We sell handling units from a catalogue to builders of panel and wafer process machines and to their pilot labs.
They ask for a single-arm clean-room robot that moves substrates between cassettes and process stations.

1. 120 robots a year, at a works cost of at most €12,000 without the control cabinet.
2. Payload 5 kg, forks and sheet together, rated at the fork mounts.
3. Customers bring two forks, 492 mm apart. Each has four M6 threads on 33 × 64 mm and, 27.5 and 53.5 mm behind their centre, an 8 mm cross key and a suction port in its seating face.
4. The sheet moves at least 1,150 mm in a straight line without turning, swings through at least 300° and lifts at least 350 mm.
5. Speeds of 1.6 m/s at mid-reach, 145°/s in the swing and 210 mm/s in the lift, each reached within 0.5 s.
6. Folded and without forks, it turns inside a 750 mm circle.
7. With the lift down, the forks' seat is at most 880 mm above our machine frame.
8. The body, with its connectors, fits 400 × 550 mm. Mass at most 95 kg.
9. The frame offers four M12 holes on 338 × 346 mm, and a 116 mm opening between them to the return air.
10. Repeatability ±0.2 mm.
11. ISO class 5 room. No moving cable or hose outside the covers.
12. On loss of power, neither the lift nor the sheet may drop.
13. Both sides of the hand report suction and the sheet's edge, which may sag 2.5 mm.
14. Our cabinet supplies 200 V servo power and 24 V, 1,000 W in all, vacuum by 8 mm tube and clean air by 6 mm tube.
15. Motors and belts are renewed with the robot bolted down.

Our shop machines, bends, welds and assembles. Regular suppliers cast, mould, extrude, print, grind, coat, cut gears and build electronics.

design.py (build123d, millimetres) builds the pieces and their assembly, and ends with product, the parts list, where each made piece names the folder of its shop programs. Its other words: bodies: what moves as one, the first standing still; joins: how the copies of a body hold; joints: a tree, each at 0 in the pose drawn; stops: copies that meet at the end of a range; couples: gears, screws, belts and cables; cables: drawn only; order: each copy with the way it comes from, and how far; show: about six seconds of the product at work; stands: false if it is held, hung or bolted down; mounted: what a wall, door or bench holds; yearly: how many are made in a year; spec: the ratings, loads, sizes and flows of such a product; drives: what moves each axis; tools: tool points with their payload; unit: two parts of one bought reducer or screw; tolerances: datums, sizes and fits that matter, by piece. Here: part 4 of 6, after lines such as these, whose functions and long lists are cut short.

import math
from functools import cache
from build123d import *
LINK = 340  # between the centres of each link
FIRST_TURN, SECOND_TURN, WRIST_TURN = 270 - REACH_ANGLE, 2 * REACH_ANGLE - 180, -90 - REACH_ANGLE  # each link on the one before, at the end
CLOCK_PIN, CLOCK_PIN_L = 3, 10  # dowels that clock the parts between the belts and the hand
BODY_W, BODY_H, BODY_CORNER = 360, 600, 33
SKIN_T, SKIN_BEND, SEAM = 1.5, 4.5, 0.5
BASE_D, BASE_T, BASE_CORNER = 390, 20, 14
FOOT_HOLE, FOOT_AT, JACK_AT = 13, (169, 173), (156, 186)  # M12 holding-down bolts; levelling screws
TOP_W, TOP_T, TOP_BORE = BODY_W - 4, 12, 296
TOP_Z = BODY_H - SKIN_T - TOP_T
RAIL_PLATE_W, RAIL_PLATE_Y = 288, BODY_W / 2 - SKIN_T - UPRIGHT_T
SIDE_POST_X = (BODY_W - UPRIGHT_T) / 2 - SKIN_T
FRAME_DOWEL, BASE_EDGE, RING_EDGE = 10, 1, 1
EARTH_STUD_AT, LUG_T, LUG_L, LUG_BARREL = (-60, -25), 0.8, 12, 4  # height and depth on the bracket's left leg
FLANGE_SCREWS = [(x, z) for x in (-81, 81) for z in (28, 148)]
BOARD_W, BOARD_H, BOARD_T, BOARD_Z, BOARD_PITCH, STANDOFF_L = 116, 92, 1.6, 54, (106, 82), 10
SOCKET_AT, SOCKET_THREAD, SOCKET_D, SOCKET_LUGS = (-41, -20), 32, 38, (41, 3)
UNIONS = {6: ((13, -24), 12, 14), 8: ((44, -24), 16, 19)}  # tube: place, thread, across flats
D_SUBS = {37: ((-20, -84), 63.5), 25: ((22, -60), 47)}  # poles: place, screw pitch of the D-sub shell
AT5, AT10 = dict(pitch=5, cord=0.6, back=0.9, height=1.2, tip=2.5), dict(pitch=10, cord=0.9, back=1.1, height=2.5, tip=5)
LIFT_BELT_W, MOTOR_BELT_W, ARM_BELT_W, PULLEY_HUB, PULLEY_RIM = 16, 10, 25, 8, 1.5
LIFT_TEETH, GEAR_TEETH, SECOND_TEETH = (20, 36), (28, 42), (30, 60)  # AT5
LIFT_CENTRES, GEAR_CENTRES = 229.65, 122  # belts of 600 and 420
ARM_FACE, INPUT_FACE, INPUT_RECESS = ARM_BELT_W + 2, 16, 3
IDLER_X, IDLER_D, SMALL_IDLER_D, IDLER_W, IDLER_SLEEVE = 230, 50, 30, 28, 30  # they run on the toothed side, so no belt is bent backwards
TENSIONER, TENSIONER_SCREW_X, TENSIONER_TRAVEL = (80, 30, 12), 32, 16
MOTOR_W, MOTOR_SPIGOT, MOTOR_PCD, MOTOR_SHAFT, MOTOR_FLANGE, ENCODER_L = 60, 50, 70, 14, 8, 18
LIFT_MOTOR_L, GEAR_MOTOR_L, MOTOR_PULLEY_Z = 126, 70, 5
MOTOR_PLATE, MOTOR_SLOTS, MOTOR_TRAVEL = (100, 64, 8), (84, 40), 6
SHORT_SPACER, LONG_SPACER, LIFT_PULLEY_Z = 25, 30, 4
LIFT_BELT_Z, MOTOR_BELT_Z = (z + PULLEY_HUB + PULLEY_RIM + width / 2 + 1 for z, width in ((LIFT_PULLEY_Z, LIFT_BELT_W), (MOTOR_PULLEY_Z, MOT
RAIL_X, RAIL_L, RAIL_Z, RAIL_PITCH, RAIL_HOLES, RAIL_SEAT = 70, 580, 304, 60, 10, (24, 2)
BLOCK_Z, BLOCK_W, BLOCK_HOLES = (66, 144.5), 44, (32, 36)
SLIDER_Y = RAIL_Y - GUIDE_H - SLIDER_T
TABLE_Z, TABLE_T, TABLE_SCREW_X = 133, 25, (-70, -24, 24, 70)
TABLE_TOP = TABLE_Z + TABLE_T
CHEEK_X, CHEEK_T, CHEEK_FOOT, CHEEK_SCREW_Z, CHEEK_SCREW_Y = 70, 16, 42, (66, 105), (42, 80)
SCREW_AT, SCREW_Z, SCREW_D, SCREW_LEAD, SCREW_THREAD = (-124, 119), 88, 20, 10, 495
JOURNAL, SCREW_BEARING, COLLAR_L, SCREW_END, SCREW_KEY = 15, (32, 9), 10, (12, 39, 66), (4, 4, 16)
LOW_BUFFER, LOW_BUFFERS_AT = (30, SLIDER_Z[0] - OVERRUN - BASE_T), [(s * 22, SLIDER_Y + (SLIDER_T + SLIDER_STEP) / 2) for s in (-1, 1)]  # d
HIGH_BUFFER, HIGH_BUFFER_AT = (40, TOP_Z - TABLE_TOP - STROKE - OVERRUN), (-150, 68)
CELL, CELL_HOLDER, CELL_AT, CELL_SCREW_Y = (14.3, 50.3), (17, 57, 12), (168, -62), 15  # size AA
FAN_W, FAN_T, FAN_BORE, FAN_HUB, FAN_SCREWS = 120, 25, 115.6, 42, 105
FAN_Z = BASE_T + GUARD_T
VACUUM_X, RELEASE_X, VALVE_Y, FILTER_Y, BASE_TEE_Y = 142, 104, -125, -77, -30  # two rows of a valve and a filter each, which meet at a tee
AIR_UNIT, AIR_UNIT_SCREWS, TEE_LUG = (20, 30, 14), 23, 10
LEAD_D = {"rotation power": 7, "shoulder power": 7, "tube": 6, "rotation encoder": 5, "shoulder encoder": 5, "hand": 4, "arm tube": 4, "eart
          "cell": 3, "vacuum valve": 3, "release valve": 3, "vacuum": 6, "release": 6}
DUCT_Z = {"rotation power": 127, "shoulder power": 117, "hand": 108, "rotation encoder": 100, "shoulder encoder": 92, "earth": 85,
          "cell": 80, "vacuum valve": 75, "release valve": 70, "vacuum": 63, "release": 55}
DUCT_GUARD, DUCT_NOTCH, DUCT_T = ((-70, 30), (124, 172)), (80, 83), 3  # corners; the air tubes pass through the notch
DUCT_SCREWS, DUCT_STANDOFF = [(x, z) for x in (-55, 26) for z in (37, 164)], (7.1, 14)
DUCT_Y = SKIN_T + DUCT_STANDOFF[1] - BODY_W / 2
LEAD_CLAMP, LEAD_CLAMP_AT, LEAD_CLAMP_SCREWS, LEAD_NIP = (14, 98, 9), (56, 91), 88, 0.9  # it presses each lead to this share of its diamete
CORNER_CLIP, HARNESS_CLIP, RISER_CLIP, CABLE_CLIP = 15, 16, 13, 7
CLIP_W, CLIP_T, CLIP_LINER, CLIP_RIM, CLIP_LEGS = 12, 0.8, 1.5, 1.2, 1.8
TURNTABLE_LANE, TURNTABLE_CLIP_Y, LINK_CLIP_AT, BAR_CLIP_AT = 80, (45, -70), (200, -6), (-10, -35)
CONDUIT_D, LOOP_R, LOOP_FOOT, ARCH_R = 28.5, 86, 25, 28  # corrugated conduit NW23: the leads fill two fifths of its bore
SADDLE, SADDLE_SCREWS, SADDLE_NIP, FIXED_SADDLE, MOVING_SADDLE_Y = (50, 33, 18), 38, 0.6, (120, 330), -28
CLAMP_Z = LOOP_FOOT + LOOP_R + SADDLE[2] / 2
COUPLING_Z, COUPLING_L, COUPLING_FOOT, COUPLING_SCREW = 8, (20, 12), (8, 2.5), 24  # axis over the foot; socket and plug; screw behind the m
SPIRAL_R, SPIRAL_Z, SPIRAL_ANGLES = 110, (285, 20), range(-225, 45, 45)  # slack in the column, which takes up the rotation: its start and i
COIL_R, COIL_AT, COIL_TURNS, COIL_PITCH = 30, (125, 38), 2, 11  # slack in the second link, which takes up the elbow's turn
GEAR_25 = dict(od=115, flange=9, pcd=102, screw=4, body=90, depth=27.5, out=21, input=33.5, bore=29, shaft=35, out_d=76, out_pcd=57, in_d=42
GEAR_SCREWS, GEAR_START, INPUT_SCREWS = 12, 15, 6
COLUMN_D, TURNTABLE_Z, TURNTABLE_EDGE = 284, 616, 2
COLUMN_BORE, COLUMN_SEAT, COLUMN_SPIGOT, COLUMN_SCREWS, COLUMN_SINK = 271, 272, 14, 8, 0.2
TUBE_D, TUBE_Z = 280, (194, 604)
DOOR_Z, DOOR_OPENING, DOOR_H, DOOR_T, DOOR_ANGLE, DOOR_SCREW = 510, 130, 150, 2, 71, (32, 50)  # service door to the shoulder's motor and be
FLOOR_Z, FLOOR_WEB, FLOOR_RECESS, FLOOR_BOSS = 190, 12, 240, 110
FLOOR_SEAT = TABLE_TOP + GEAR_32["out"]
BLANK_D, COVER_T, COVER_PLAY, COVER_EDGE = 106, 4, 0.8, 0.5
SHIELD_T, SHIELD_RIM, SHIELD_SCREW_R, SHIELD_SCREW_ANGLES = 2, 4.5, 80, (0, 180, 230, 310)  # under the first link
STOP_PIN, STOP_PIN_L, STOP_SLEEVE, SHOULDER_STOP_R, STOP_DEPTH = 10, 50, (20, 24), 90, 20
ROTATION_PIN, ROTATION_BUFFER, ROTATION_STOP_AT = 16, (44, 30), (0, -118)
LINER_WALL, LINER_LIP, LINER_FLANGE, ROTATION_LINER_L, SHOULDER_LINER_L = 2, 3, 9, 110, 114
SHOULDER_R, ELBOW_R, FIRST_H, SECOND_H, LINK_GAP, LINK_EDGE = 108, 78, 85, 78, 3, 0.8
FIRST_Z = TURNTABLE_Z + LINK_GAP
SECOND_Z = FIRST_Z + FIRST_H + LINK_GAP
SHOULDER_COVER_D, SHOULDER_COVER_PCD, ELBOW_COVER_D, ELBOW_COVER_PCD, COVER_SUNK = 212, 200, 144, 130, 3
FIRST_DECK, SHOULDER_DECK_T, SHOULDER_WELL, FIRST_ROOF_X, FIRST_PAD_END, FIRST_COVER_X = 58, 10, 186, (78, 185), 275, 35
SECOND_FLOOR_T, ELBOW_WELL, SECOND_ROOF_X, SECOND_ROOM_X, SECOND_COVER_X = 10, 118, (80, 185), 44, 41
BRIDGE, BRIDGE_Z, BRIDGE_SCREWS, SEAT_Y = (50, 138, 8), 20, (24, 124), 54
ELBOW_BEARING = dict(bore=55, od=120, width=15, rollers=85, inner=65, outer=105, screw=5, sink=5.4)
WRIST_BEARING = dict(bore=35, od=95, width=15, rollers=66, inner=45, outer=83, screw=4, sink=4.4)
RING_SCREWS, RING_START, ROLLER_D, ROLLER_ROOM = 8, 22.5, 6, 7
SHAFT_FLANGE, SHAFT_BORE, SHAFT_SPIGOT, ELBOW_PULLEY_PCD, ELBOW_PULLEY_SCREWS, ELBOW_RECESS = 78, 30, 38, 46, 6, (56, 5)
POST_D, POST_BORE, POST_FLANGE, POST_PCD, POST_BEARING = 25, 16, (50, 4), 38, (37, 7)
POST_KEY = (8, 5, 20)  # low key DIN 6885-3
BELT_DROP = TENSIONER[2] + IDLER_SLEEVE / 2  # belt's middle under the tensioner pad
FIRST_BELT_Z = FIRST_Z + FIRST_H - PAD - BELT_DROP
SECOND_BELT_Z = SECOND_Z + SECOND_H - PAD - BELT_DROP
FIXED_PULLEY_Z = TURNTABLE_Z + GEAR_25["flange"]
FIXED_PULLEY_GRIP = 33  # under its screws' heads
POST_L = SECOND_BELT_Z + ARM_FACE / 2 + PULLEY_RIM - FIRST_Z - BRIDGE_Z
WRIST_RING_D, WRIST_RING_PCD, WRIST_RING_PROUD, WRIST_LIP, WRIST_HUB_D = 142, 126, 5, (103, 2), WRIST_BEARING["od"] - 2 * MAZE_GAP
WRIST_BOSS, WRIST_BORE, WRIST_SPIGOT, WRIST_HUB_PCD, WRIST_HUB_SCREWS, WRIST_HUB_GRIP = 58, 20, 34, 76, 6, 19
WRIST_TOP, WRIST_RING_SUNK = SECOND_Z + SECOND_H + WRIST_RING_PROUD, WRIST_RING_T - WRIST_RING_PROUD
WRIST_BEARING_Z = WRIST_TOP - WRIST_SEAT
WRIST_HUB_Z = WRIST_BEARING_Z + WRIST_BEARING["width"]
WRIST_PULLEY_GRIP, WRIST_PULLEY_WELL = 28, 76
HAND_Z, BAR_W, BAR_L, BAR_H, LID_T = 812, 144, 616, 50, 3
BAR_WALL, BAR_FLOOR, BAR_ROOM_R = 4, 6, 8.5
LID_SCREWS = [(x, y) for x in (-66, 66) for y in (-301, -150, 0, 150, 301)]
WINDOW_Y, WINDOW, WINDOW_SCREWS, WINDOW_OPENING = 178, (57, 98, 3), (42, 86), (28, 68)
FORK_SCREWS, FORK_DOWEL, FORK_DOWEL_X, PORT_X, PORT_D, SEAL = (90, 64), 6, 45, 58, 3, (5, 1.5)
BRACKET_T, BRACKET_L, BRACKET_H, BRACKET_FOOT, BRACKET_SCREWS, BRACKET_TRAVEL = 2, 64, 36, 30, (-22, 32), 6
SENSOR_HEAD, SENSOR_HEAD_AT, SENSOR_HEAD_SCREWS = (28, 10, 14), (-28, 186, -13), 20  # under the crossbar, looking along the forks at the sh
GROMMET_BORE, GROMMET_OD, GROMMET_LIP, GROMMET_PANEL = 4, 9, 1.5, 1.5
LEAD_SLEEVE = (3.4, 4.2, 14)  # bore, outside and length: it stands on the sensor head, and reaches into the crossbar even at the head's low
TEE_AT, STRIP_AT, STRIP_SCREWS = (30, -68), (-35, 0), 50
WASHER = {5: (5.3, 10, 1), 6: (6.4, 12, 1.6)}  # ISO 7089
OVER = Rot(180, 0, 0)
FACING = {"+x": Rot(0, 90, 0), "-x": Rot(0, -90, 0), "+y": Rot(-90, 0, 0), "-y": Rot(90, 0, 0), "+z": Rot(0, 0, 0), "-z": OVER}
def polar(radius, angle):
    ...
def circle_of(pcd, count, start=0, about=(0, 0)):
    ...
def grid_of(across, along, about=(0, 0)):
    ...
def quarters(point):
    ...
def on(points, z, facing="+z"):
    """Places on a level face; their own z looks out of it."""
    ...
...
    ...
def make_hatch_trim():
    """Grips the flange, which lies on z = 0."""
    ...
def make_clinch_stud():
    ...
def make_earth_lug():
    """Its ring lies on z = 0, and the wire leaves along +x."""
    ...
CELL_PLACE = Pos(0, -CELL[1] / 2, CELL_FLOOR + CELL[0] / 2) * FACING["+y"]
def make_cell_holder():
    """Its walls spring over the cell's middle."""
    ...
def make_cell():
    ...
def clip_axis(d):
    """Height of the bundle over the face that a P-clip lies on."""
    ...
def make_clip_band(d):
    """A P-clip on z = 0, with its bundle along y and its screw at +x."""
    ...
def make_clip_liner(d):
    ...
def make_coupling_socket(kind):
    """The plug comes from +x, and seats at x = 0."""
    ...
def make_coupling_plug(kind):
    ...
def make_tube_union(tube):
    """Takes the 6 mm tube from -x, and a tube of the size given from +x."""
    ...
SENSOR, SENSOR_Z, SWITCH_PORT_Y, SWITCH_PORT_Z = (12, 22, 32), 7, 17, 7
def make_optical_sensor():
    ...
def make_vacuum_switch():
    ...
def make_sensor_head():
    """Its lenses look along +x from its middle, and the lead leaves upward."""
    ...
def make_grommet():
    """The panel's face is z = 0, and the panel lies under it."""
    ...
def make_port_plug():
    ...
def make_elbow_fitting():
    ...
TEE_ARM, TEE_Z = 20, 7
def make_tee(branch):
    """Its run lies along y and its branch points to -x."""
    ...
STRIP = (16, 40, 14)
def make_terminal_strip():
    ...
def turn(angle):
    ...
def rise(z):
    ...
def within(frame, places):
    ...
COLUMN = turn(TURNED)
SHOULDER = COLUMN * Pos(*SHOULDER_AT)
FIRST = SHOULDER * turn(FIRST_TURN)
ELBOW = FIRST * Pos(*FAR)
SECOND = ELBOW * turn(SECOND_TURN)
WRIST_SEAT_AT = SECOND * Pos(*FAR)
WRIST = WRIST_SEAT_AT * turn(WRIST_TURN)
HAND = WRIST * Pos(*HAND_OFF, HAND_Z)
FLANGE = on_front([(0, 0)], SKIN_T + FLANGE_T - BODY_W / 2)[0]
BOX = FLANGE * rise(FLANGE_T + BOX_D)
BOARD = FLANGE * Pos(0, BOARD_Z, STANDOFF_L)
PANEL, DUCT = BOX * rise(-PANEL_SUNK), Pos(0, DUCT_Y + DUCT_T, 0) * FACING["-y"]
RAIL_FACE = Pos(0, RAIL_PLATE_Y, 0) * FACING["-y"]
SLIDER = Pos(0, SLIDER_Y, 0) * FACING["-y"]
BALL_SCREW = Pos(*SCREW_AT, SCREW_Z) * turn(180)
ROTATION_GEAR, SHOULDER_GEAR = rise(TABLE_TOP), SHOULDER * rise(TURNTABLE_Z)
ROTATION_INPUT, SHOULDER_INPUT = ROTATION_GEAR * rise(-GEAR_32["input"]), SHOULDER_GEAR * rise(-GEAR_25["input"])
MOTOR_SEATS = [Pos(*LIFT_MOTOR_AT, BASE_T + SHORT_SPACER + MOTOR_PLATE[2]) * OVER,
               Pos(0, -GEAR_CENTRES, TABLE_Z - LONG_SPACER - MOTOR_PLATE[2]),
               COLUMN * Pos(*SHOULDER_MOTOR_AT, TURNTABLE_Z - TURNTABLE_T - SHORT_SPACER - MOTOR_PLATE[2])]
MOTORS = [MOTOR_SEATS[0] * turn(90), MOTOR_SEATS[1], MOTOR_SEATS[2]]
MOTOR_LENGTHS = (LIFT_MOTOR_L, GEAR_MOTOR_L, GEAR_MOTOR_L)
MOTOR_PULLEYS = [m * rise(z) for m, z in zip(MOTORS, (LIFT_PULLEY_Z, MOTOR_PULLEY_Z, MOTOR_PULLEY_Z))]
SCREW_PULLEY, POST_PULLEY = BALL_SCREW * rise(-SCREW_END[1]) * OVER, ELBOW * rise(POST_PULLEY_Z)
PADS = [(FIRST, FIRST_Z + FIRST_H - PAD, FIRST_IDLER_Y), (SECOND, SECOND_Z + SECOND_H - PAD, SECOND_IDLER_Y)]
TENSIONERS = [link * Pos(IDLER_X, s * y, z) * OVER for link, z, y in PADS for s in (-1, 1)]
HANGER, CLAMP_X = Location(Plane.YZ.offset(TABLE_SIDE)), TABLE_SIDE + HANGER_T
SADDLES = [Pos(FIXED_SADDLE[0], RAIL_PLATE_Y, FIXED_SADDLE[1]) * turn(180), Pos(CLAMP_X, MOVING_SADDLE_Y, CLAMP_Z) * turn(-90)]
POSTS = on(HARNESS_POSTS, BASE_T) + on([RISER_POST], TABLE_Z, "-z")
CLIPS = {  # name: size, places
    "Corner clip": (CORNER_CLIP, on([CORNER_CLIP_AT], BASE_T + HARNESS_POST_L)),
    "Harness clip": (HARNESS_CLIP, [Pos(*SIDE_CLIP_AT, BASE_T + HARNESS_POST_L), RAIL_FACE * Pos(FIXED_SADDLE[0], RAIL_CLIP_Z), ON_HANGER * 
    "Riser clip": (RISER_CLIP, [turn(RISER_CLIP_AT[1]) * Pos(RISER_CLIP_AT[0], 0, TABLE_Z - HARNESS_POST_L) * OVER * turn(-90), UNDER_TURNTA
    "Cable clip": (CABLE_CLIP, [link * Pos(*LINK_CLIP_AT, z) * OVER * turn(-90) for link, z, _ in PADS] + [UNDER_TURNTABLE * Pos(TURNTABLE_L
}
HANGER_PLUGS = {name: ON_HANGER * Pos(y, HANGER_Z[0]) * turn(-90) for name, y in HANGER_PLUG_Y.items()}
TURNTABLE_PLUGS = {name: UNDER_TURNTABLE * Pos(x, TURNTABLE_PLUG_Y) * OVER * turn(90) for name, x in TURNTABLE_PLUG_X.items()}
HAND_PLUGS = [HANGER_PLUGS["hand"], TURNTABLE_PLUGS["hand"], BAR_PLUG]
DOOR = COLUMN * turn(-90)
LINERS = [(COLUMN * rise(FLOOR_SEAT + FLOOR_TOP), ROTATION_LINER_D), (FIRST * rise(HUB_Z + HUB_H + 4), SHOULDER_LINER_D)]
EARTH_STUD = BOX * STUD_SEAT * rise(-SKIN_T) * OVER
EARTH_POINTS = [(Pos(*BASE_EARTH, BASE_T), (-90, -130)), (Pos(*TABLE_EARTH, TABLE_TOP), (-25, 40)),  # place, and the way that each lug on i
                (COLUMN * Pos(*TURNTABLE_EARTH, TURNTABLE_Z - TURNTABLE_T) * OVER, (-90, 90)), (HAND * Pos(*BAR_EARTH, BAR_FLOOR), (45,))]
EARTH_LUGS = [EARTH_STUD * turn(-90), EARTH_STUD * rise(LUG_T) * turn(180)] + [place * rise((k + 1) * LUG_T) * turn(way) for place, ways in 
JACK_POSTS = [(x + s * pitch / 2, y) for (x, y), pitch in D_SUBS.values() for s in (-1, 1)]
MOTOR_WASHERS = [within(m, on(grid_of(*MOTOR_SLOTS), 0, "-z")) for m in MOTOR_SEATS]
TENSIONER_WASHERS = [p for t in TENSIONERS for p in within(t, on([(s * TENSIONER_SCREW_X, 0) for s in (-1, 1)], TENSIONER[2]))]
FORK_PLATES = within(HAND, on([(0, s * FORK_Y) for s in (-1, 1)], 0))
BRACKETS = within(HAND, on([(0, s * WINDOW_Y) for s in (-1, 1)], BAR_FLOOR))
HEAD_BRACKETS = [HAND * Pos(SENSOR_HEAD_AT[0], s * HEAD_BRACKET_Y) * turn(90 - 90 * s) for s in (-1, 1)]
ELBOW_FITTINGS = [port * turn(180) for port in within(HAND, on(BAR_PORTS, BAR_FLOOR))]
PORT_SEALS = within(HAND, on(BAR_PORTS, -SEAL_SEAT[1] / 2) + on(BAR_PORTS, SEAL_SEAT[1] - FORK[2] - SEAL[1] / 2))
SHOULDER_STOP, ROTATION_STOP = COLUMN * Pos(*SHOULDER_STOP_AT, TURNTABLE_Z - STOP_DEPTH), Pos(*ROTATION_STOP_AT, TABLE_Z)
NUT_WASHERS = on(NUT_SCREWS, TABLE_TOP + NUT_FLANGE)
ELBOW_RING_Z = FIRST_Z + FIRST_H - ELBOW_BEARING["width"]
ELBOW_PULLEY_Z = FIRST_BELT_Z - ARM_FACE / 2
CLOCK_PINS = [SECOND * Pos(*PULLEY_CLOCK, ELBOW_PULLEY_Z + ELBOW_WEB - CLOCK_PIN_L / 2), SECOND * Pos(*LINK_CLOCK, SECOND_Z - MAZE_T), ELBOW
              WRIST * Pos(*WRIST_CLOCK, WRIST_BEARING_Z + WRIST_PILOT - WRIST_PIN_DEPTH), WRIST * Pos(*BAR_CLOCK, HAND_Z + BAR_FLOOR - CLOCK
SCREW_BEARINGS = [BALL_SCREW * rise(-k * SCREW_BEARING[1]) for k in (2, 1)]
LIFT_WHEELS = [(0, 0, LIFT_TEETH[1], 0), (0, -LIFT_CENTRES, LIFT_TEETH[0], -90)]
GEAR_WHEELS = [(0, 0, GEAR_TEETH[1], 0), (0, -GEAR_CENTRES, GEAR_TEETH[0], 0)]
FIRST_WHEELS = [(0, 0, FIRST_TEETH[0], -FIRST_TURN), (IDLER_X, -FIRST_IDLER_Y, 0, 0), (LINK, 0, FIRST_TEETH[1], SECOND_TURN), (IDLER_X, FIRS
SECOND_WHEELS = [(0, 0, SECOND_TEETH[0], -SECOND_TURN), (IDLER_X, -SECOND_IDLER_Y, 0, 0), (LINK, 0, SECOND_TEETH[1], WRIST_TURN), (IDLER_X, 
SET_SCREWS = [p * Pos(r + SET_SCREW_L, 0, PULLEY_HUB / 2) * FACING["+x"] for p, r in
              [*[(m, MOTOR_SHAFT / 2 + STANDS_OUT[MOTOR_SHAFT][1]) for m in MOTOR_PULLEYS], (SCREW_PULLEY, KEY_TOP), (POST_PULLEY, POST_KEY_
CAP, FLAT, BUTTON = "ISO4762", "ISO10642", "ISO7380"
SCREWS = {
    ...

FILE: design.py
    "Column screw": (FLAT, 5, 12, [p for z in (TUBE_Z[0] + COLUMN_SPIGOT / 2, TUBE_Z[1] - COLUMN_SPIGOT / 2) for p in within(COLUMN, round_column(TUBE_D / 2 - COLUMN_SINK, z))]),
    "Door screw": (FLAT, 3, 6, within(DOOR, round_door(TUBE_D / 2 + DOOR_T, DOOR_Z))),
    "Liner screw": (BUTTON, 3, 8, [p for liner, d in LINERS for p in within(liner, on(liner_screws(d), LINER_LIP))]),
    "Shield screw": (FLAT, 3, 8, within(COLUMN, on(SHIELD_SCREWS, TURNTABLE_Z + SHIELD_T))),
    "Blank cover screw": (FLAT, 4, 12, within(COLUMN, on(circle_of(GEAR_25["out_pcd"], 4, 0, BLANK_AT), TURNTABLE_Z))),
    "Shoulder reducer screw": (CAP, 4, 16, within(SHOULDER, on(REDUCER_SCREWS, FIXED_PULLEY_Z))),
    "Shoulder pulley screw": (CAP, 4, 50, within(SHOULDER, on(FIXED_PULLEY_SCREWS, FIXED_PULLEY_Z + FIXED_PULLEY_GRIP))),
    "Belt flange screw": (BUTTON, 3, 6, within(SHOULDER, on(FIXED_FLANGE_SCREWS, ELBOW_PULLEY_Z - PULLEY_RIM, "-z"))
                          + within(SECOND, on(ELBOW_FLANGE_SCREWS, ELBOW_PULLEY_Z + ARM_FACE + PULLEY_RIM) + on(ELBOW_FLANGE_SCREWS, ELBOW_PULLEY_Z - PULLEY_RIM, "-z"))),
    "Shoulder input screw": (CAP, 3, 16, within(SHOULDER_INPUT, on(circle_of(GEAR_25["in_pcd"], INPUT_SCREWS), INPUT_RECESS - INPUT_FACE, "-z"))),
    "Shoulder hub screw": (CAP, 4, 55, within(FIRST, on(circle_of(GEAR_25["out_pcd"], GEAR_SCREWS, GEAR_START), FIRST_Z + FIRST_DECK + SHOULDER_DECK_T))),
    "Shoulder cover screw": (FLAT, 4, 12, within(FIRST, on(circle_of(SHOULDER_COVER_PCD, 4, 45), FIRST_Z + FIRST_H + COVER_T - COVER_SUNK))),
    "Labyrinth screw": (FLAT, 3, 8, within(SECOND, on(MAZE_SCREWS, SECOND_Z - MAZE_T, "-z"))),
    "First link cover screw": (FLAT, 3, 8, within(FIRST, on(FIRST_COVER_SCREWS, FIRST_Z, "-z"))),
    "Elbow bearing screw": (CAP, 5, 20, within(ELBOW, on(circle_of(ELBOW_BEARING["outer"], RING_SCREWS, RING_START), FIRST_Z + FIRST_H - ELBOW_BEARING["sink"]))),
    "Bridge screw": (CAP, 5, 16, within(ELBOW, on(grid_of(*BRIDGE_SCREWS), FIRST_Z + BRIDGE_Z - BRIDGE[2], "-z"))),
    "Post screw": (FLAT, 4, 12, within(ELBOW, on(circle_of(POST_PCD, 4, 45), FIRST_Z + BRIDGE_Z - BRIDGE[2], "-z"))),
    "Tensioner screw": (CAP, 5, 22, [p * rise(WASHER[5][2]) for p in TENSIONER_WASHERS]),
    "Idler screw": (CAP, 6, 40, [t * rise(TENSIONER[2] + IDLER_SLEEVE) for t in TENSIONERS]),
    "Elbow pulley screw": (CAP, 4, 30, within(SECOND, on(circle_of(ELBOW_PULLEY_PCD, ELBOW_PULLEY_SCREWS), ELBOW_PULLEY_Z, "-z"))),
    "Second link screw": (CAP, 5, 25, within(SECOND, on(circle_of(ELBOW_BEARING["inner"], RING_SCREWS, RING_START), SECOND_Z + SECOND_FLOOR_T))),
    "Elbow cover screw": (FLAT, 4, 12, within(SECOND, on(circle_of(ELBOW_COVER_PCD, 4), SECOND_Z + SECOND_H + COVER_T - COVER_SUNK))),
    "Second link cover screw": (FLAT, 3, 8, within(SECOND, on(SECOND_COVER_SCREWS, SECOND_Z, "-z"))),
    "Wrist ring screw": (CAP, 4, 12, within(WRIST_SEAT_AT, on(circle_of(WRIST_RING_PCD, RING_SCREWS), WRIST_TOP - RING_SINK))),
    "Wrist bearing screw": (CAP, 4, 20, within(WRIST_SEAT_AT, on(circle_of(WRIST_BEARING["outer"], RING_SCREWS, RING_START), WRIST_HUB_Z - WRIST_BEARING["sink"]))),
    "Wrist pulley screw": (CAP, 4, 35, within(WRIST, on(circle_of(WRIST_BEARING["inner"], RING_SCREWS, RING_START), WRIST_BEARING_Z - WRIST_PULLEY_GRIP, "-z"))),
    "Wrist hub screw": (CAP, 4, 25, within(WRIST, on(circle_of(WRIST_BEARING["inner"], RING_SCREWS, RING_START), WRIST_HUB_Z + WRIST_HUB_GRIP))),
    "Crossbar screw": (CAP, 5, 16, within(HAND, on(circle_of(WRIST_HUB_PCD, WRIST_HUB_SCREWS, 0, BAR_WRIST), BAR_FLOOR))),
    "Fork plate screw": (CAP, 5, 16, within(HAND, on(BAR_FORK_SCREWS, BAR_FLOOR))),
    "Bracket screw": (BUTTON, 4, 8, within(HAND, on(BAR_BRACKET_SCREWS, BAR_FLOOR + BRACKET_T))),
    "Sensor screw": (BUTTON, 3, 8, [p for b in BRACKETS for p in within(b, bracket_holes(-1) + bracket_holes(1))]),
    "Head bracket screw": (BUTTON, 3, 6, within(HAND, on(BAR_HEAD_SCREWS, -SKIN_T, "-z"))),
    "Sensor head screw": (BUTTON, 3, 8, [bracket * Pos(x, -SKIN_T, z) * FACING["-y"] for bracket in HEAD_BRACKETS for x, z in HEAD_SLOTS]),
    "Strip screw": (CAP, 3, 12, within(HAND, on(BAR_STRIP_SCREWS + [TEE_SCREW], BAR_FLOOR + 6))),
    "Lid screw": (FLAT, 3, 8, within(HAND, on(LID_SCREWS, BAR_H + LID_T))),
    "Window screw": (BUTTON, 3, 6, within(HAND, on(LID_WINDOW_SCREWS, BAR_H + LID_T + WINDOW[2]))),
}


def copies(piece, places):
    return [place * piece for place in places]


def screws(name):
    return copies(make_screw(*SCREWS[name][:3]), SCREWS[name][3])


def clips(name, make):
    return copies(make(CLIPS[name][0]), CLIPS[name][1])


if __name__ == "__main__":
    assembly = Compound(children=[
        Location() * make_base_plate(),  # Base plate-1
        RAIL_FACE * Pos(0, BASE_T) * make_rail_plate(),  # Rail plate-1
        *copies(make_side_post(), [turn(a) * Pos(SIDE_POST_X, 0, BASE_T) for a in (0, 180)]),  # Side post
        rise(TOP_Z) * make_top_plate(),  # Top plate-1
        *copies(make_dowel(FRAME_DOWEL, 24), on(FRAME_DOWELS, BASE_T - 10) + on(FRAME_DOWELS, TOP_Z - 14)),  # Frame dowel
        *copies(make_nut(8, 13, 6.8), on(quarters(JACK_AT), BASE_T)),  # Levelling nut
        *copies(make_top_cover(), [rise(TOP_Z + TOP_T) * turn(a) for a in (0, 180)]),  # Top cover
        *copies(make_column_ring_half(), [rise(BODY_H) * turn(a) for a in (0, 180)]),  # Column ring half
        rise(SKIN_Z) * make_front_cover(),  # Front cover-1
        rise(SKIN_Z) * turn(180) * make_rear_cover(),  # Rear cover-1
        *copies(make_clinch_nut(), within(FLANGE, on(FLANGE_SCREWS, 0, "-z")) + [BOX * p * OVER for p in box_locks(2 * SKIN_T)]),  # Clinch nut
        *copies(make_sleeve(3, STANDOFF_HOLE, STANDOFF_L), within(FLANGE, on(BOARD_SCREWS, 0))),  # Board standoff
        BOARD * make_junction_board(),  # Junction board-1
        BOX * make_connector_box(),  # Connector box-1
        FLANGE * make_box_flange(),  # Box flange-1
        BOX * make_box_bracket(),  # Box bracket-1
        FLANGE * make_hatch_trim(),  # Hatch trim-1
        *copies(make_sleeve(4, *DUCT_STANDOFF), within(DUCT, on(DUCT_SCREWS, DUCT_T + DUCT_STANDOFF[1], "-z"))),  # Guard standoff
        DUCT * make_harness_guard(),  # Harness guard-1
        DUCT * Pos(*LEAD_CLAMP_AT, DUCT_T) * make_lead_clamp(),  # Lead clamp-1
        PANEL * Pos(*SOCKET_AT) * make_power_socket(),  # Power socket-1
        PANEL * Pos(*SOCKET_AT, SOCKET_FRONT) * make_socket_cap(),  # Socket cap-1
        PANEL * Pos(*SOCKET_AT, -SKIN_T) * OVER * make_nut(SOCKET_THREAD, 36, 4),  # Socket nut-1
        PANEL * Pos(*D_SUBS[37][0]) * make_d_sub(37),  # Encoder socket-1
        PANEL * Pos(*D_SUBS[25][0]) * make_d_sub(25),  # Signal socket-1
        *copies(make_jack_post(), within(PANEL, on(JACK_POSTS, 1))),  # Jack post
        *copies(make_nut(3, 5.5, 2.4), [p * turn(90) for p in within(PANEL, on(JACK_POSTS, -SKIN_T, "-z"))]),  # Jack post nut
        EARTH_STUD * rise(-SKIN_T) * make_clinch_stud(),  # Earth stud-1
        *copies(make_earth_lug(), EARTH_LUGS),  # Earth lug
        *copies(make_sleeve(4.3, 8, LUG_T), [EARTH_STUD * rise(2 * LUG_T)] + [place for place, _ in EARTH_POINTS]),  # Earth washer
        EARTH_STUD * rise(3 * LUG_T) * make_nut(4, 7, 3.2),  # Earth nut-1
        Pos(*CELL_AT, BASE_T) * make_cell_holder(),  # Cell holder-1
        Pos(*CELL_AT, BASE_T) * CELL_PLACE * make_cell(),  # Backup cell-1
        *copies(make_harness_post_standoff(), POSTS),  # Harness post
        *clips("Corner clip", make_clip_band),  # Corner clip band
        *clips("Corner clip", make_clip_liner),  # Corner clip liner
        *clips("Harness clip", make_clip_band),  # Harness clip band
        *clips("Harness clip", make_clip_liner),  # Harness clip liner
        *clips("Riser clip", make_clip_band),  # Riser clip band
        *clips("Riser clip", make_clip_liner),  # Riser clip liner
        *clips("Cable clip", make_clip_band),  # Cable clip band
        *clips("Cable clip", make_clip_liner),  # Cable clip liner
        HANGER_PLUGS["shoulder power"] * make_coupling_socket("Power"),  # Power coupling socket-1
        HANGER_PLUGS["shoulder power"] * make_coupling_plug("Power"),  # Power coupling plug-1
        HANGER_PLUGS["shoulder encoder"] * make_coupling_socket("Encoder"),  # Encoder coupling socket-1
        HANGER_PLUGS["shoulder encoder"] * make_coupling_plug("Encoder"),  # Encoder coupling plug-1
        *copies(make_coupling_socket("Hand"), HAND_PLUGS),  # Hand coupling socket
        *copies(make_coupling_plug("Hand"), HAND_PLUGS),  # Hand coupling plug
        HANGER_PLUGS["tube"] * make_tube_union(LEAD_D["tube"]),  # Tube union-1
        TURNTABLE_PLUGS["tube"] * make_tube_union(LEAD_D["arm tube"]),  # Reducing union-1
        PANEL * Pos(*UNIONS[6][0]) * make_union(6),  # Air union-1
        PANEL * Pos(*UNIONS[6][0], -SKIN_T) * OVER * make_nut(*UNIONS[6][1:], 4),  # Air union nut-1
        PANEL * Pos(*UNIONS[8][0]) * make_union(8),  # Vacuum union-1
        PANEL * Pos(*UNIONS[8][0], -SKIN_T) * OVER * make_nut(*UNIONS[8][1:], 4),  # Vacuum union nut-1
        *copies(make_fan_guard(), [rise(BASE_T), rise(FAN_Z + FAN_T)]),  # Fan guard
        rise(FAN_Z) * make_fan_frame(),  # Fan frame-1
        rise(FAN_Z) * make_fan_rotor(),  # Fan rotor-1
        Pos(VACUUM_X, VALVE_Y, BASE_T) * make_air_valve(),  # Vacuum valve-1
        Pos(VACUUM_X, FILTER_Y, BASE_T) * make_air_filter(),  # Vacuum filter-1
        Pos(RELEASE_X, VALVE_Y, BASE_T) * make_air_valve(),  # Release valve-1
        Pos(RELEASE_X, FILTER_Y, BASE_T) * make_air_filter(),  # Release air filter-1

        Pos(VACUUM_X, BASE_TEE_Y, BASE_T) * make_tee(LEAD_D["release"]),  # Release tee-1
        HANGER * make_harness_hanger(),  # Harness hanger-1
        *copies(make_conduit_saddle(), SADDLES),  # Conduit saddle
        *copies(make_rail(), [RAIL_FACE * Pos(s * RAIL_X, RAIL_Z, -RAIL_SEAT[1]) for s in (-1, 1)]),  # Rail
        *copies(make_rail_block(), [RAIL_FACE * Pos(s * RAIL_X, z, -RAIL_SEAT[1]) for s in (-1, 1) for z in BLOCK_Z]),  # Rail block
        *copies(make_buffer(*LOW_BUFFER), on(LOW_BUFFERS_AT, BASE_T)),  # Lower buffer
        Pos(*HIGH_BUFFER_AT, TOP_Z) * OVER * make_buffer(*HIGH_BUFFER),  # Upper buffer-1
        Pos(*SCREW_AT, PILLOW_TOP) * make_bearing_block(),  # Bearing block-1
        BALL_SCREW * make_bearing_cap(),  # Bearing cap-1
        *copies(make_ball_bearing_ring(JOURNAL, *SCREW_BEARING, True), SCREW_BEARINGS),  # Thrust bearing outer ring
        *copies(make_ball_bearing_ring(JOURNAL, *SCREW_BEARING, False), SCREW_BEARINGS),  # Thrust bearing inner ring
        BALL_SCREW * make_ball_screw(),  # Ball screw-1
        BALL_SCREW * KEY_SEAT * make_parallel_key(SCREW_KEY),  # Ball screw key-1
        Pos(*SCREW_AT, TABLE_TOP) * make_ball_nut(),  # Ball nut-1
        *copies(make_sleeve(*WASHER[5]), NUT_WASHERS),  # Ball nut washer
        SCREW_BEARINGS[0] * rise(-COLLAR_L) * make_bearing_collar(),  # Bearing collar-1
        SCREW_BEARINGS[0] * rise(-COLLAR_L) * OVER * make_lock_nut(),  # Lock nut-1
        SCREW_PULLEY * make_flanged_pulley(LIFT_TEETH[1], SCREW_END[0], LIFT_BELT_W),  # Ball screw pulley-1
        Pos(*SCREW_AT, MOTORS[0].position.Z - LIFT_BELT_Z) * make_belt(AT5, LIFT_WHEELS, LIFT_BELT_W),  # Lift belt-1
        MOTORS[0] * make_motor_case(LIFT_MOTOR_L),  # Lift motor-1
        MOTORS[0] * rise(ENCODER_L - LIFT_MOTOR_L) * make_motor_encoder(),  # Lift encoder-1
        MOTORS[0] * make_motor_shaft(),  # Lift motor shaft-1
        MOTOR_PULLEYS[0] * make_flanged_pulley(LIFT_TEETH[0], MOTOR_SHAFT, LIFT_BELT_W),  # Lift motor pulley-1
        *copies(make_motor_case(GEAR_MOTOR_L), MOTORS[1:]),  # Servo motor
        *copies(make_motor_encoder(), [m * rise(ENCODER_L - GEAR_MOTOR_L) for m in MOTORS[1:]]),  # Servo encoder
        *copies(make_motor_shaft(), MOTORS[1:]),  # Servo motor shaft
        *copies(make_flanged_pulley(GEAR_TEETH[0], MOTOR_SHAFT, MOTOR_BELT_W), MOTOR_PULLEYS[1:]),  # Motor pulley
        *copies(make_belt(AT5, GEAR_WHEELS, MOTOR_BELT_W), [gear * rise(m.position.Z + MOTOR_BELT_Z) for gear, m in zip((Location(), SHOULDER), MOTORS[1:])]),  # Motor belt
        *copies(make_set_screw(), SET_SCREWS),  # Set screw
        *copies(make_motor_plate(), MOTOR_SEATS),  # Motor plate
        *copies(make_sleeve(*WASHER[6]), sum(MOTOR_WASHERS, [])),  # Motor plate washer
        *copies(make_sleeve(6.4, 12, SHORT_SPACER), [p for m in MOTOR_SEATS[::2] for p in within(m, on(grid_of(*MOTOR_SLOTS), MOTOR_PLATE[2]))]),  # Short spacer
        *copies(make_sleeve(6.4, 12, LONG_SPACER), within(MOTOR_SEATS[1], on(grid_of(*MOTOR_SLOTS), MOTOR_PLATE[2]))),  # Long spacer
        SLIDER * make_slider(),  # Slider-1
        rise(TABLE_Z) * make_carriage_table(),  # Carriage table-1
        *copies(make_cheek(), [Location(Plane((s * CHEEK_X, SLIDER_Y, TABLE_Z), (0, -1, 0), (1, 0, 0))) for s in (-1, 1)]),  # Cheek
        ROTATION_GEAR * make_reducer_housing(32),  # Rotation reducer housing-1
        ROTATION_GEAR * COLUMN * make_reducer_output(32),  # Rotation reducer output-1
        ROTATION_GEAR * make_reducer_input(32),  # Rotation reducer input shaft-1
        ROTATION_INPUT * make_rotation_input_pulley(),  # Rotation input pulley-1
        SHOULDER_STOP * make_dowel(STOP_PIN, STOP_PIN_L),  # Stop pin-1
        SHOULDER_STOP * rise(STOP_PIN_L - STOP_SLEEVE[1]) * make_sleeve(0.97 * STOP_PIN, *STOP_SLEEVE),  # Stop buffer-1
        ROTATION_STOP * make_dowel(ROTATION_PIN, TABLE_T + ROTATION_BUFFER[1]),  # Rotation stop pin-1
        ROTATION_STOP * rise(TABLE_T) * make_sleeve(0.97 * ROTATION_PIN, *ROTATION_BUFFER),  # Rotation buffer-1
        COLUMN * rise(FLOOR_Z) * make_rotation_dog(),  # Rotation dog-1
        COLUMN * rise(FLOOR_SEAT) * make_column_floor(),  # Column floor-1
        LINERS[0][0] * make_rotation_liner(),  # Rotation liner-1
        DOOR * rise(TUBE_Z[0]) * make_column_tube(),  # Column tube-1
        DOOR * rise(DOOR_Z) * make_column_door(),  # Column door-1
        COLUMN * rise(TURNTABLE_Z) * make_turntable(),  # Turntable-1
        COLUMN * Pos(*BLANK_AT, TURNTABLE_Z - COVER_T) * make_blank_cover(),  # Blank cover-1
        COLUMN * rise(TURNTABLE_Z) * make_shoulder_shield(),  # Shoulder shield-1
        SHOULDER_GEAR * make_reducer_housing(25),  # Shoulder reducer housing-1
        SHOULDER_GEAR * turn(FIRST_TURN + GEAR_START) * make_reducer_output(25),  # Shoulder reducer output-1
        SHOULDER_GEAR * make_reducer_input(25),  # Shoulder reducer input shaft-1
        SHOULDER_INPUT * make_shoulder_input_pulley(),  # Shoulder input pulley-1
        SHOULDER * rise(FIXED_PULLEY_Z) * make_shoulder_pulley(),  # Shoulder pulley-1
        SHOULDER * rise(ELBOW_PULLEY_Z - PULLEY_RIM) * make_shoulder_pulley_flange(),  # Shoulder pulley flange-1
        FIRST * rise(HUB_Z) * make_shoulder_hub(),  # Shoulder hub-1
        LINERS[1][0] * make_shoulder_liner(),  # Shoulder liner-1
        FIRST * rise(FIRST_Z) * make_first_link(),  # First link-1
        FIRST * rise(FIRST_Z + FIRST_H - COVER_SUNK) * make_shoulder_cover(),  # Shoulder cover-1
        FIRST * rise(FIRST_Z) * make_first_link_cover(),  # First link cover-1
        FIRST * rise(FIRST_BELT_Z) * make_belt(AT10, FIRST_WHEELS, ARM_BELT_W, IDLER_D),  # First link belt-1
        *copies(make_tensioner_block(), TENSIONERS),  # Tensioner block
        *copies(make_sleeve(*WASHER[5]), TENSIONER_WASHERS),  # Tensioner washer
        *copies(make_sleeve(6.1, 14, IDLER_SLEEVE), [t * rise(TENSIONER[2]) for t in TENSIONERS[:2]]),  # Idler axle
        *copies(make_sleeve(14.1, IDLER_D, IDLER_W), [t * rise(BELT_DROP - IDLER_W / 2) for t in TENSIONERS[:2]]),  # Idler roller
        *copies(make_sleeve(6.1, 12, IDLER_SLEEVE), [t * rise(TENSIONER[2]) for t in TENSIONERS[2:]]),  # Small idler axle
        *copies(make_sleeve(12.1, SMALL_IDLER_D, IDLER_W), [t * rise(BELT_DROP - IDLER_W / 2) for t in TENSIONERS[2:]]),  # Small idler roller
        *copies(make_dowel(CLOCK_PIN, CLOCK_PIN_L), CLOCK_PINS),  # Clocking dowel
        ELBOW * rise(ELBOW_RING_Z) * turn(RING_START) * make_crossed_roller_ring("elbow", True),  # Elbow bearing outer ring-1
        SECOND * rise(ELBOW_RING_Z) * turn(RING_START) * make_crossed_roller_ring("elbow", False),  # Elbow bearing inner ring-1
        SECOND * rise(FIRST_Z + FIRST_H) * make_elbow_shaft(),  # Elbow shaft-1
        SECOND * rise(ELBOW_PULLEY_Z) * make_elbow_pulley(),  # Elbow pulley-1
        *copies(make_pulley_flange(), [SECOND * rise(ELBOW_PULLEY_Z + z) for z in (ARM_FACE, -PULLEY_RIM)]),  # Pulley flange
        ELBOW * rise(FIRST_Z + BRIDGE_Z) * make_post_bridge(),  # Post bridge-1
        ELBOW * rise(FIRST_Z + BRIDGE_Z) * make_elbow_post(),  # Elbow post-1
        ELBOW * rise(FIRST_Z + BRIDGE_Z + POST_L) * make_elbow_liner(),  # Elbow liner-1
        ELBOW * rise(FIRST_Z + BRIDGE_Z) * POST_KEY_SEAT * make_parallel_key(POST_KEY),  # Post key-1
        ELBOW * rise(SECOND_Z) * make_ball_bearing_ring(POST_D, *POST_BEARING, True),  # Post bearing outer ring-1
        ELBOW * rise(SECOND_Z) * make_ball_bearing_ring(POST_D, *POST_BEARING, False),  # Post bearing inner ring-1
        POST_PULLEY * make_flanged_pulley(SECOND_TEETH[0], POST_D, ARM_BELT_W),  # Post pulley-1
        SECOND * rise(SECOND_Z) * make_second_link(),  # Second link-1
        SECOND * rise(SECOND_Z) * make_elbow_labyrinth(),  # Elbow labyrinth-1
        SECOND * rise(SECOND_Z + SECOND_H - COVER_SUNK) * make_elbow_cover(),  # Elbow cover-1
        SECOND * rise(SECOND_Z) * make_second_link_cover(),  # Second link cover-1
        SECOND * rise(SECOND_BELT_Z) * make_belt(AT5, SECOND_WHEELS, ARM_BELT_W, SMALL_IDLER_D),  # Second link belt-1
        WRIST_SEAT_AT * rise(WRIST_TOP) * make_wrist_ring(),  # Wrist ring-1
        WRIST_SEAT_AT * rise(WRIST_BEARING_Z) * turn(RING_START) * make_crossed_roller_ring("wrist", True),  # Wrist bearing outer ring-1
        WRIST * rise(WRIST_BEARING_Z) * turn(RING_START) * make_crossed_roller_ring("wrist", False),  # Wrist bearing inner ring-1
        WRIST * rise(WRIST_BEARING_Z) * make_wrist_pulley(),  # Wrist pulley-1
        WRIST * rise(WRIST_HUB_Z) * make_wrist_hub(),  # Wrist hub-1
        HAND * make_crossbar(),  # Crossbar-1
        HAND * rise(BAR_H) * make_crossbar_lid(),  # Crossbar lid-1
        *copies(make_window(), within(HAND, on([(0, s * WINDOW_Y) for s in (-1, 1)], BAR_H + LID_T))),  # Window
        *copies(make_fork_plate(), FORK_PLATES),  # Fork plate
        *copies(make_dowel(FORK_DOWEL, 16), within(HAND, on(BAR_FORK_DOWELS, -11))),  # Fork plate dowel
        *copies(make_o_ring(), PORT_SEALS),  # Port seal
        *copies(make_port_plug(), within(HAND, on(BAR_SPARE_PORTS, BAR_FLOOR))),  # Port plug
        *copies(make_elbow_fitting(), ELBOW_FITTINGS),  # Elbow fitting
        *copies(make_sensor_bracket(), BRACKETS),  # Sensor bracket
        *copies(make_optical_sensor(), BRACKETS),  # Optical sensor
        *copies(make_head_bracket(), HEAD_BRACKETS),  # Head bracket
        *copies(make_grommet(), within(HAND, on(BAR_GROMMETS, GROMMET_PANEL))),  # Grommet
        *copies(make_sleeve(*LEAD_SLEEVE), within(HAND, on(BAR_GROMMETS, SENSOR_HEAD_AT[2] + SENSOR_HEAD[2] / 2))),  # Lead sleeve
        *copies(make_sensor_head(), within(HAND, on(BAR_HEADS, SENSOR_HEAD_AT[2]))),  # Sensor head
        *copies(make_vacuum_switch(), BRACKETS),  # Vacuum switch
        HAND * Pos(*TEE_AT, BAR_FLOOR) * make_tee(LEAD_D["arm tube"]),  # Vacuum tee-1
        HAND * Pos(*STRIP_AT, BAR_FLOOR) * make_terminal_strip(),  # Terminal strip-1
        *screws("Base screw"),  # Base screw
        *screws("Levelling screw"),  # Levelling screw
        *screws("Top plate screw"),  # Top plate screw
        *screws("Ring screw"),  # Ring screw
        *screws("Side cover screw"),  # Side cover screw
        *screws("Rear cover screw"),  # Rear cover screw
        *screws("Box screw"),  # Box screw
        *screws("Board screw"),  # Board screw
        *screws("Flange foot screw"),  # Flange foot screw
        *screws("Earth screw"),  # Earth screw
        *screws("Cell holder screw"),  # Cell holder screw
        *screws("Corner clip screw"),  # Corner clip screw
        *screws("Harness clip screw"),  # Harness clip screw
        *screws("Riser clip screw"),  # Riser clip screw
        *screws("Cable clip screw"),  # Cable clip screw
        *screws("Coupling screw"),  # Coupling screw
        *screws("Guard screw"),  # Guard screw
        *screws("Lead clamp screw"),  # Lead clamp screw
        *screws("Rail screw"),  # Rail screw
        *screws("Bearing block screw"),  # Bearing block screw
        *screws("Bearing cap screw"),  # Bearing cap screw
        *screws("Fan screw"),  # Fan screw
        *screws("Valve screw"),  # Valve screw
        *screws("Tee screw"),  # Tee screw
        *screws("Saddle screw"),  # Saddle screw
        *screws("Motor screw"),  # Motor screw
        *screws("Short spacer screw"),  # Short spacer screw
        *screws("Long spacer screw"),  # Long spacer screw
        *screws("Block screw"),  # Block screw
        *screws("Slider screw"),  # Slider screw
        *screws("Cheek screw"),  # Cheek screw
        *screws("Ball nut screw"),  # Ball nut screw
        *screws("Hanger screw"),  # Hanger screw
        *screws("Dog screw"),  # Dog screw
        *screws("Rotation reducer screw"),  # Rotation reducer screw
        *screws("Rotation input screw"),  # Rotation input screw
        *screws("Column floor screw"),  # Column floor screw
        *screws("Column screw"),  # Column screw
        *screws("Door screw"),  # Door screw
        *screws("Liner screw"),  # Liner screw
        *screws("Blank cover screw"),  # Blank cover screw
        *screws("Shield screw"),  # Shield screw
        *screws("Shoulder reducer screw"),  # Shoulder reducer screw
        *screws("Shoulder pulley screw"),  # Shoulder pulley screw
        *screws("Belt flange screw"),  # Belt flange screw
        *screws("Shoulder input screw"),  # Shoulder input screw
        *screws("Shoulder hub screw"),  # Shoulder hub screw
        *screws("Shoulder cover screw"),  # Shoulder cover screw
        *screws("Labyrinth screw"),  # Labyrinth screw
        *screws("First link cover screw"),  # First link cover screw
        *screws("Elbow bearing screw"),  # Elbow bearing screw
        *screws("Bridge screw"),  # Bridge screw
        *screws("Post screw"),  # Post screw
        *screws("Tensioner screw"),  # Tensioner screw
        *screws("Idler screw"),  # Idler screw
        *screws("Elbow pulley screw"),  # Elbow pulley screw
        *screws("Second link screw"),  # Second link screw
        *screws("Elbow cover screw"),  # Elbow cover screw
        *screws("Second link cover screw"),  # Second link cover screw
        *screws("Wrist ring screw"),  # Wrist ring screw
        *screws("Wrist bearing screw"),  # Wrist bearing screw
        *screws("Wrist pulley screw"),  # Wrist pulley screw
        *screws("Wrist hub screw"),  # Wrist hub screw
        *screws("Crossbar screw"),  # Crossbar screw
        *screws("Fork plate screw"),  # Fork plate screw
        *screws("Bracket screw"),  # Bracket screw
        *screws("Sensor screw"),  # Sensor screw
        *screws("Head bracket screw"),  # Head bracket screw
        *screws("Sensor head screw"),  # Sensor head screw
        *screws("Strip screw"),  # Strip screw
        *screws("Lid screw"),  # Lid screw
        *screws("Window screw"),  # Window screw
    ])


# ================================================================ harness
def via(body, frame, point, direction):
    return body, (frame * Pos(*point)).position, ((frame * Pos(*direction)).position - frame.position).normalized()


def run(body, frame, corners, radius):
    """Straights and bends along a line of corners."""
    points, stations = [Vector(*c) for c in corners], []
    ways = [(b - a).normalized() for a, b in zip(points, points[1:])]
    for corner, before, after in zip(points[1:], ways, ways[1:]):
        reach = radius * math.tan(math.radians(before.get_angle(after)) / 2)
        stations += [(corner - before * reach, before), (corner + after * reach, after)]
    return [via(body, frame, p, d) for p, d in [(points[0], ways[0]), *stations, (points[-1], ways[-1])]]


def lane(trunk, aside, lay=0):
    """A lead that keeps its place beside the middle of a bundle, or winds round it by `lay` degrees a metre."""
    _, last, before = trunk[0]
    stations = []
    for body, point, way in trunk:
        aside = (aside - (before + way) * (aside.dot(way) / (1 + before.dot(way)))).rotate(Axis((0, 0, 0), way), lay * (point - last).length / 1000)
        last, before = point, way
        stations.append((body, point + aside, way))
    return stations


def bundle(names, trunk, start=0, lay=0):
    """Leads that lie in a ring, each against its neighbours, clockwise as they run; the first one lies `start` degrees on from the bottom."""
    radii, low, high = [LEAD_D[name] / 2 for name in names], 0, CONDUIT_D
    for _ in range(20):
        skin = (low + high) / 2
        steps = [2 * math.asin(math.sqrt(min(1, a * b / ((skin - a) * (skin - b))))) for a, b in zip(radii, radii[1:] + radii[:1])]
        low, high = (skin, high) if sum(steps) > math.tau else (low, skin)
    axis = Axis((0, 0, 0), trunk[0][2])
    return {name: lane(trunk, Vector(0, 0, radii[k] - skin).rotate(axis, start + math.degrees(sum(steps[:k]))), lay) for k, name in enumerate(names)}


def cable(d, finish, *stretches):
    first, *stations = [station for stretch in stretches for station in stretch]
    apart = [a for a, b in zip(stations, stations[1:]) if min((a[1] - other[1]).length for other in (first, b)) > 2]
    return {"d": d, "finish": finish, "through": [[body, [round(v, 2) for v in point], [round(v, 3) for v in way]] for body, point, way in [first, *apart, stations[-1]]]}


def places(frame, *points):
    return [tuple((frame * Pos(*point)).position) for point in points]


def out_of(stations, reach):
    """Two corners: where a lead's stations end, and a point straight on."""
    _, point, way = stations[-1]
    return [tuple(point), tuple(point + way * reach)]


def into(stations, reach):
    _, point, way = stations[0]
    return [tuple(point - way * reach), tuple(point)]


def from_lug(k, reach=10):
    """Two corners of an earth lead: the mouth of Earth lug-k, and a point straight out from it."""
    return places(EARTH_LUGS[k - 1], *[(x, 0, LUG_BARREL / 2) for x in (LUG_L, LUG_L + reach)])


def to_lug(k, reach=10):
    return from_lug(k, reach)[::-1]


def coupling_end(place, half, reach):
    """Two corners: the end of a coupling's socket (-1) or plug (+1), and a point straight out from it."""
    return places(place, *[(half * (COUPLING_L[half > 0] + x), 0, COUPLING_Z) for x in (0, reach)])


def to_motor(k, encoder, reach, aside=0):
    z = ENCODER_L / 2 - MOTOR_LENGTHS[k] if encoder else ENCODER_L + PLUG_Z - MOTOR_LENGTHS[k]
    return places(MOTORS[k], (PLUG_X + reach, aside, z), (PLUG_X, aside, z))


WORLD, BEND = Location(), 3.1  # a lead's least bend, in its diameters
PLUGS = {"J1": (-22, -36), "J2": (33, -36), "J3": (-44, -16), "J4": (-20.5, -16), "J5": (6, -16), "J6": (36, -16), "J7": (41, 8), "J8": (39.75, -4), "J9": (38.5, 20), "J10": (-40, 22)}  # on the junction board
PLUG_H, FLOOR_LEAD_Z, AIR_Z = 7, BASE_T + 4, BASE_T + AIR_PORT_Z


def laid(name, body, corners):
    return run(body, WORLD, corners, BEND * LEAD_D[name])


def from_board(plug, y, aside=0):
    """Two corners: the top of a plug on the board, and a point out at y."""
    x, top, z = places(BOARD, (PLUGS[plug][0] + aside, PLUGS[plug][1], BOARD_T + PLUG_H))[0]
    return [(x, top, z), (x, y, z)]


def from_panel(at, back, y):
    x, start, z = places(PANEL, (*at, -back))[0]
    return [(x, start, z), (x, y, z)]


def in_duct(name, x, z=None):
    return x, DUCT_Y - LEAD_NIP * LEAD_D[name] / 2, z or DUCT_Z[name]


def ducted(name, start, x, *after):
    """Down the box, in through the hatch at x, and along the duct through the clamp."""
    return laid(name, "frame", [*start, (x, start[-1][1], DUCT_Z[name]), in_duct(name, x), *after])


def clip_run(body, name, k, way):
    """Through a P-clip, along its own y or against it."""
    d, clips = CLIPS[name]
    return [via(body, clips[k - 1], (0, way * s * (CLIP_W / 2 + CLIP_RIM), clip_axis(d)), (0, way, 0)) for s in (-1, 1)]


# From the duct to the carriage. The tube and the hand's cable lie between the motor cables and the encoder cables, and the earth lead in the middle
LOOP_FIXED, LOOP_MOVING = (FIXED_SADDLE[0], RAIL_PLATE_Y - CONDUIT_D / 2), (CLAMP_X + CONDUIT_D / 2, MOVING_SADDLE_Y)
LOOP = run("carriage", WORLD, [(*LOOP_FIXED, LOOP_FOOT + LOOP_R), (*LOOP_FIXED, LOOP_FOOT), (*LOOP_MOVING, LOOP_FOOT), (*LOOP_MOVING, CLAMP_Z + SADDLE[2] / 2)], LOOP_R)
CONDUIT = [via("frame", WORLD, (*LOOP_FIXED, FIXED_SADDLE[1] + s * SADDLE[2] / 2), (0, 0, -1)) for s in (1, -1)] + LOOP
SIDE_RUN, RAIL_RUN, HANGER_RUN = clip_run("frame", "Harness clip", 1, 1), clip_run("frame", "Harness clip", 2, -1), clip_run("carriage", "Harness clip", 3, -1)
TRUNK = (run("frame", WORLD, [into(SIDE_RUN, 90)[0], out_of(SIDE_RUN, 36)[1], (158, 108, into(RAIL_RUN, ARCH_R - 1)[0][2]), *into(RAIL_RUN, ARCH_R - 1)], ARCH_R - 1)
         + RAIL_RUN + CONDUIT + HANGER_RUN)
TRUNK_RING = ["shoulder encoder", "rotation encoder", "hand", "rotation power", "shoulder power"]
CORNERED = bundle(["earth", *TRUNK_RING], clip_run("frame", "Corner clip", 1, 1))
LIFTED = bundle(["tube", *TRUNK_RING], TRUNK) | {"earth": TRUNK}


def to_carriage(name):
    """From the clamp round the corner, where the motor cables pass outside the others, and through the lift's loop."""
    x, y, z = CORNERED[name][0][1]
    falls, wide = {"rotation power": (100, 6), "shoulder power": (84, 5.5), "earth": (70, 5)}.get(name, (74, 0))
    return laid(name, "frame", [in_duct(name, LEAD_CLAMP_AT[0]), in_duct(name, falls), (x, in_duct(name, x)[1] - wide, z), (x, y, z)])[:-1] + CORNERED[name] + LIFTED[name]


def to_hanger_plug(name):
    return [via("carriage", HANGER_PLUGS[name], (-COUPLING_L[0], 0, COUPLING_Z), (1, 0, 0))]


# From the carriage's plugs up the column, where a turn of slack takes the twist
RISER_RUN, TOP_RUN = clip_run("carriage", "Riser clip", 1, -1), clip_run("column", "Riser clip", 2, 1)
RISE_AT = (TURNTABLE_LANE, TURNTABLE_LANE)
SPIRAL = [(*polar(SPIRAL_R, angle), SPIRAL_Z[0] + k * SPIRAL_Z[1]) for k, angle in enumerate(SPIRAL_ANGLES)]

RISEN = bundle(["shoulder power", "tube", "shoulder encoder", "hand", "earth"],
               run("carriage", WORLD, [into(RISER_RUN, 4)[0], (0, 0, RISER_RUN[0][1].Z), (0, 0, TABLE_Z)], ARCH_R)
               + run("column", COLUMN, [(0, 0, FLOOR_SEAT + FLOOR_TOP), (0, 0, SPIRAL[0][2] - SPIRAL_Z[1]), *SPIRAL, (*RISE_AT, SPIRAL[-1][2] + SPIRAL_Z[1]), (*RISE_AT, 480)], 40)
               + run("column", COLUMN, [(*RISE_AT, 540), (*RISE_AT, TOP_RUN[0][1].Z), (TURNTABLE_LANE, TURNTABLE_CLIP_Y[0], TOP_RUN[0][1].Z)], ARCH_R)[:-1] + TOP_RUN, -80, 200)


def up_column(name, drop):
    return laid(name, "carriage", coupling_end(HANGER_PLUGS[name], 1, drop) + into(RISEN[name], 10)) + RISEN[name]


# From the turntable's plugs up the shoulder, along both links, through the elbow's coil and up the wrist
ARM_RUN, BAR_RUN = clip_run("column", "Cable clip", 3, 1), clip_run("hand", "Cable clip", 4, -1)
FIRST_LANE, SECOND_LANE, BAR_LANE = *(z - clip_axis(CABLE_CLIP) for _, z, _ in PADS), BAR_FLOOR + clip_axis(CABLE_CLIP)
LANE_Y, COIL_Z, COIL_QUARTERS = LINK_CLIP_AT[1], SECOND_Z + COIL_AT[1], 4 * COIL_TURNS
COIL = [(COIL_AT[0] + i * COIL_R, LANE_Y + COIL_PITCH * (COIL_QUARTERS - k - 0.5) / 4, COIL_Z + j * COIL_R) for k, (i, j) in enumerate(COIL_TURNS * [(1, -1), (1, 1), (-1, 1), (-1, -1)])]
ARM = bundle(["earth", "hand", "arm tube"],
             run("column", WORLD, [into(ARM_RUN, 0)[1], out_of(ARM_RUN, 21)[1], *places(COLUMN, (TURNTABLE_LANE, -98, 460), (*SHOULDER_AT, 460), (*SHOULDER_AT, 560))], 20)
             + run("first link", FIRST, [(0, 0, 640), (0, 0, 695), (130, 0, 695), (170, LANE_Y, FIRST_LANE), (254, LANE_Y, FIRST_LANE), (288, 0, 626), (LINK + 2, 0, 626), (LINK + 2, 0, 680)], 23)
             + run("second link", SECOND, [(-1.5, 0, 735), (-1.5, 0, COIL_Z + COIL_R), (41, 4, COIL_Z + COIL_R), (108, COIL[0][1] + 2, COIL_Z - COIL_R), *COIL, (142, LANE_Y, COIL_Z - COIL_R),
                                           (174, LANE_Y, SECOND_LANE), (246, LANE_Y, SECOND_LANE), (282, 0, 716), (LINK, 0, 716), (LINK, 0, 760)], COIL_R)
             + run("hand", HAND, [(*BAR_WRIST, -20), (*BAR_WRIST, 38), (50, 44, 38), (BAR_CLIP_AT[0], -10, BAR_LANE), (*BAR_CLIP_AT, BAR_LANE)], 28)[:-1] + BAR_RUN, -50, -50)

SOCKET_LEADS = circle_of(21, 3, 60, SOCKET_AT)
TEE_H, PORT_H, STRIP_TOP = BAR_FLOOR + TEE_Z, BAR_FLOOR + SENSOR_Z + SWITCH_PORT_Z, BAR_FLOOR + STRIP[2]
SWITCH_X, SENSOR_X = 7.5, (BRACKET_T + SENSOR[0]) / 2
CLAMPED = LEAD_CLAMP_AT[0]
POWER, SIGNAL, TUBE, EARTH = "orange rubber", "black rubber", "blue plastic", "green plastic"


def lead(name, finish, *stretches):
    return cable(LEAD_D[name], finish, *stretches)


def from_box(name, start, x):
    return ducted(name, start, x, in_duct(name, CLAMPED)) + to_carriage(name)


def from_socket(name, pole):
    x, y, z = from_panel(SOCKET_LEADS[pole], SOCKET_BACK, 0)[0]
    return laid(name, "frame", [(x, y, z), (x, y + 8, z), in_duct(name, x), in_duct(name, CLAMPED)]) + to_carriage(name)


def to_valve(name, x):
    front = (x + 6, VALVE_Y - VALVE_COIL[1] / 2, BASE_T + AIR_UNIT[2] + 9)
    return in_duct(name, 76), in_duct(name, front[0], 58), (front[0], front[1] - 10, front[2]), front


def air_link(*corners):
    return lead("tube", TUBE, run("frame", WORLD, [(x, y, AIR_Z) for x, y in corners], 18))


CABLES = [
    cable(CONDUIT_D, "dark grey plastic", CONDUIT),  # a hollow flexible conduit, inside which the lift's loop runs
    # lift motor
    cable(7, POWER, run("frame", WORLD, from_panel(SOCKET_LEADS[0], SOCKET_BACK, -174) + to_motor(0, False, 19, -5), 21)),
    cable(4, SIGNAL, run("frame", WORLD, from_board("J7", -221) + [(-98, -221, 210), (-94, -221, 145), (-91, -171, 145), (-110, -171, 158)] + to_motor(0, False, 20, 5), 12)),
    cable(5, SIGNAL, run("frame", WORLD, from_board("J3", -216) + [(-80, -216, 145), (-74, -167, 145), (-96, -168, 170)] + to_motor(0, True, 18), 15.5)),
    # rotation motor
    lead("rotation power", POWER, from_socket("rotation power", 1),
         laid("rotation power", "carriage", out_of(LIFTED["rotation power"], 9) + [(71, -GEAR_CENTRES, 153)] + to_motor(1, False, 31))),
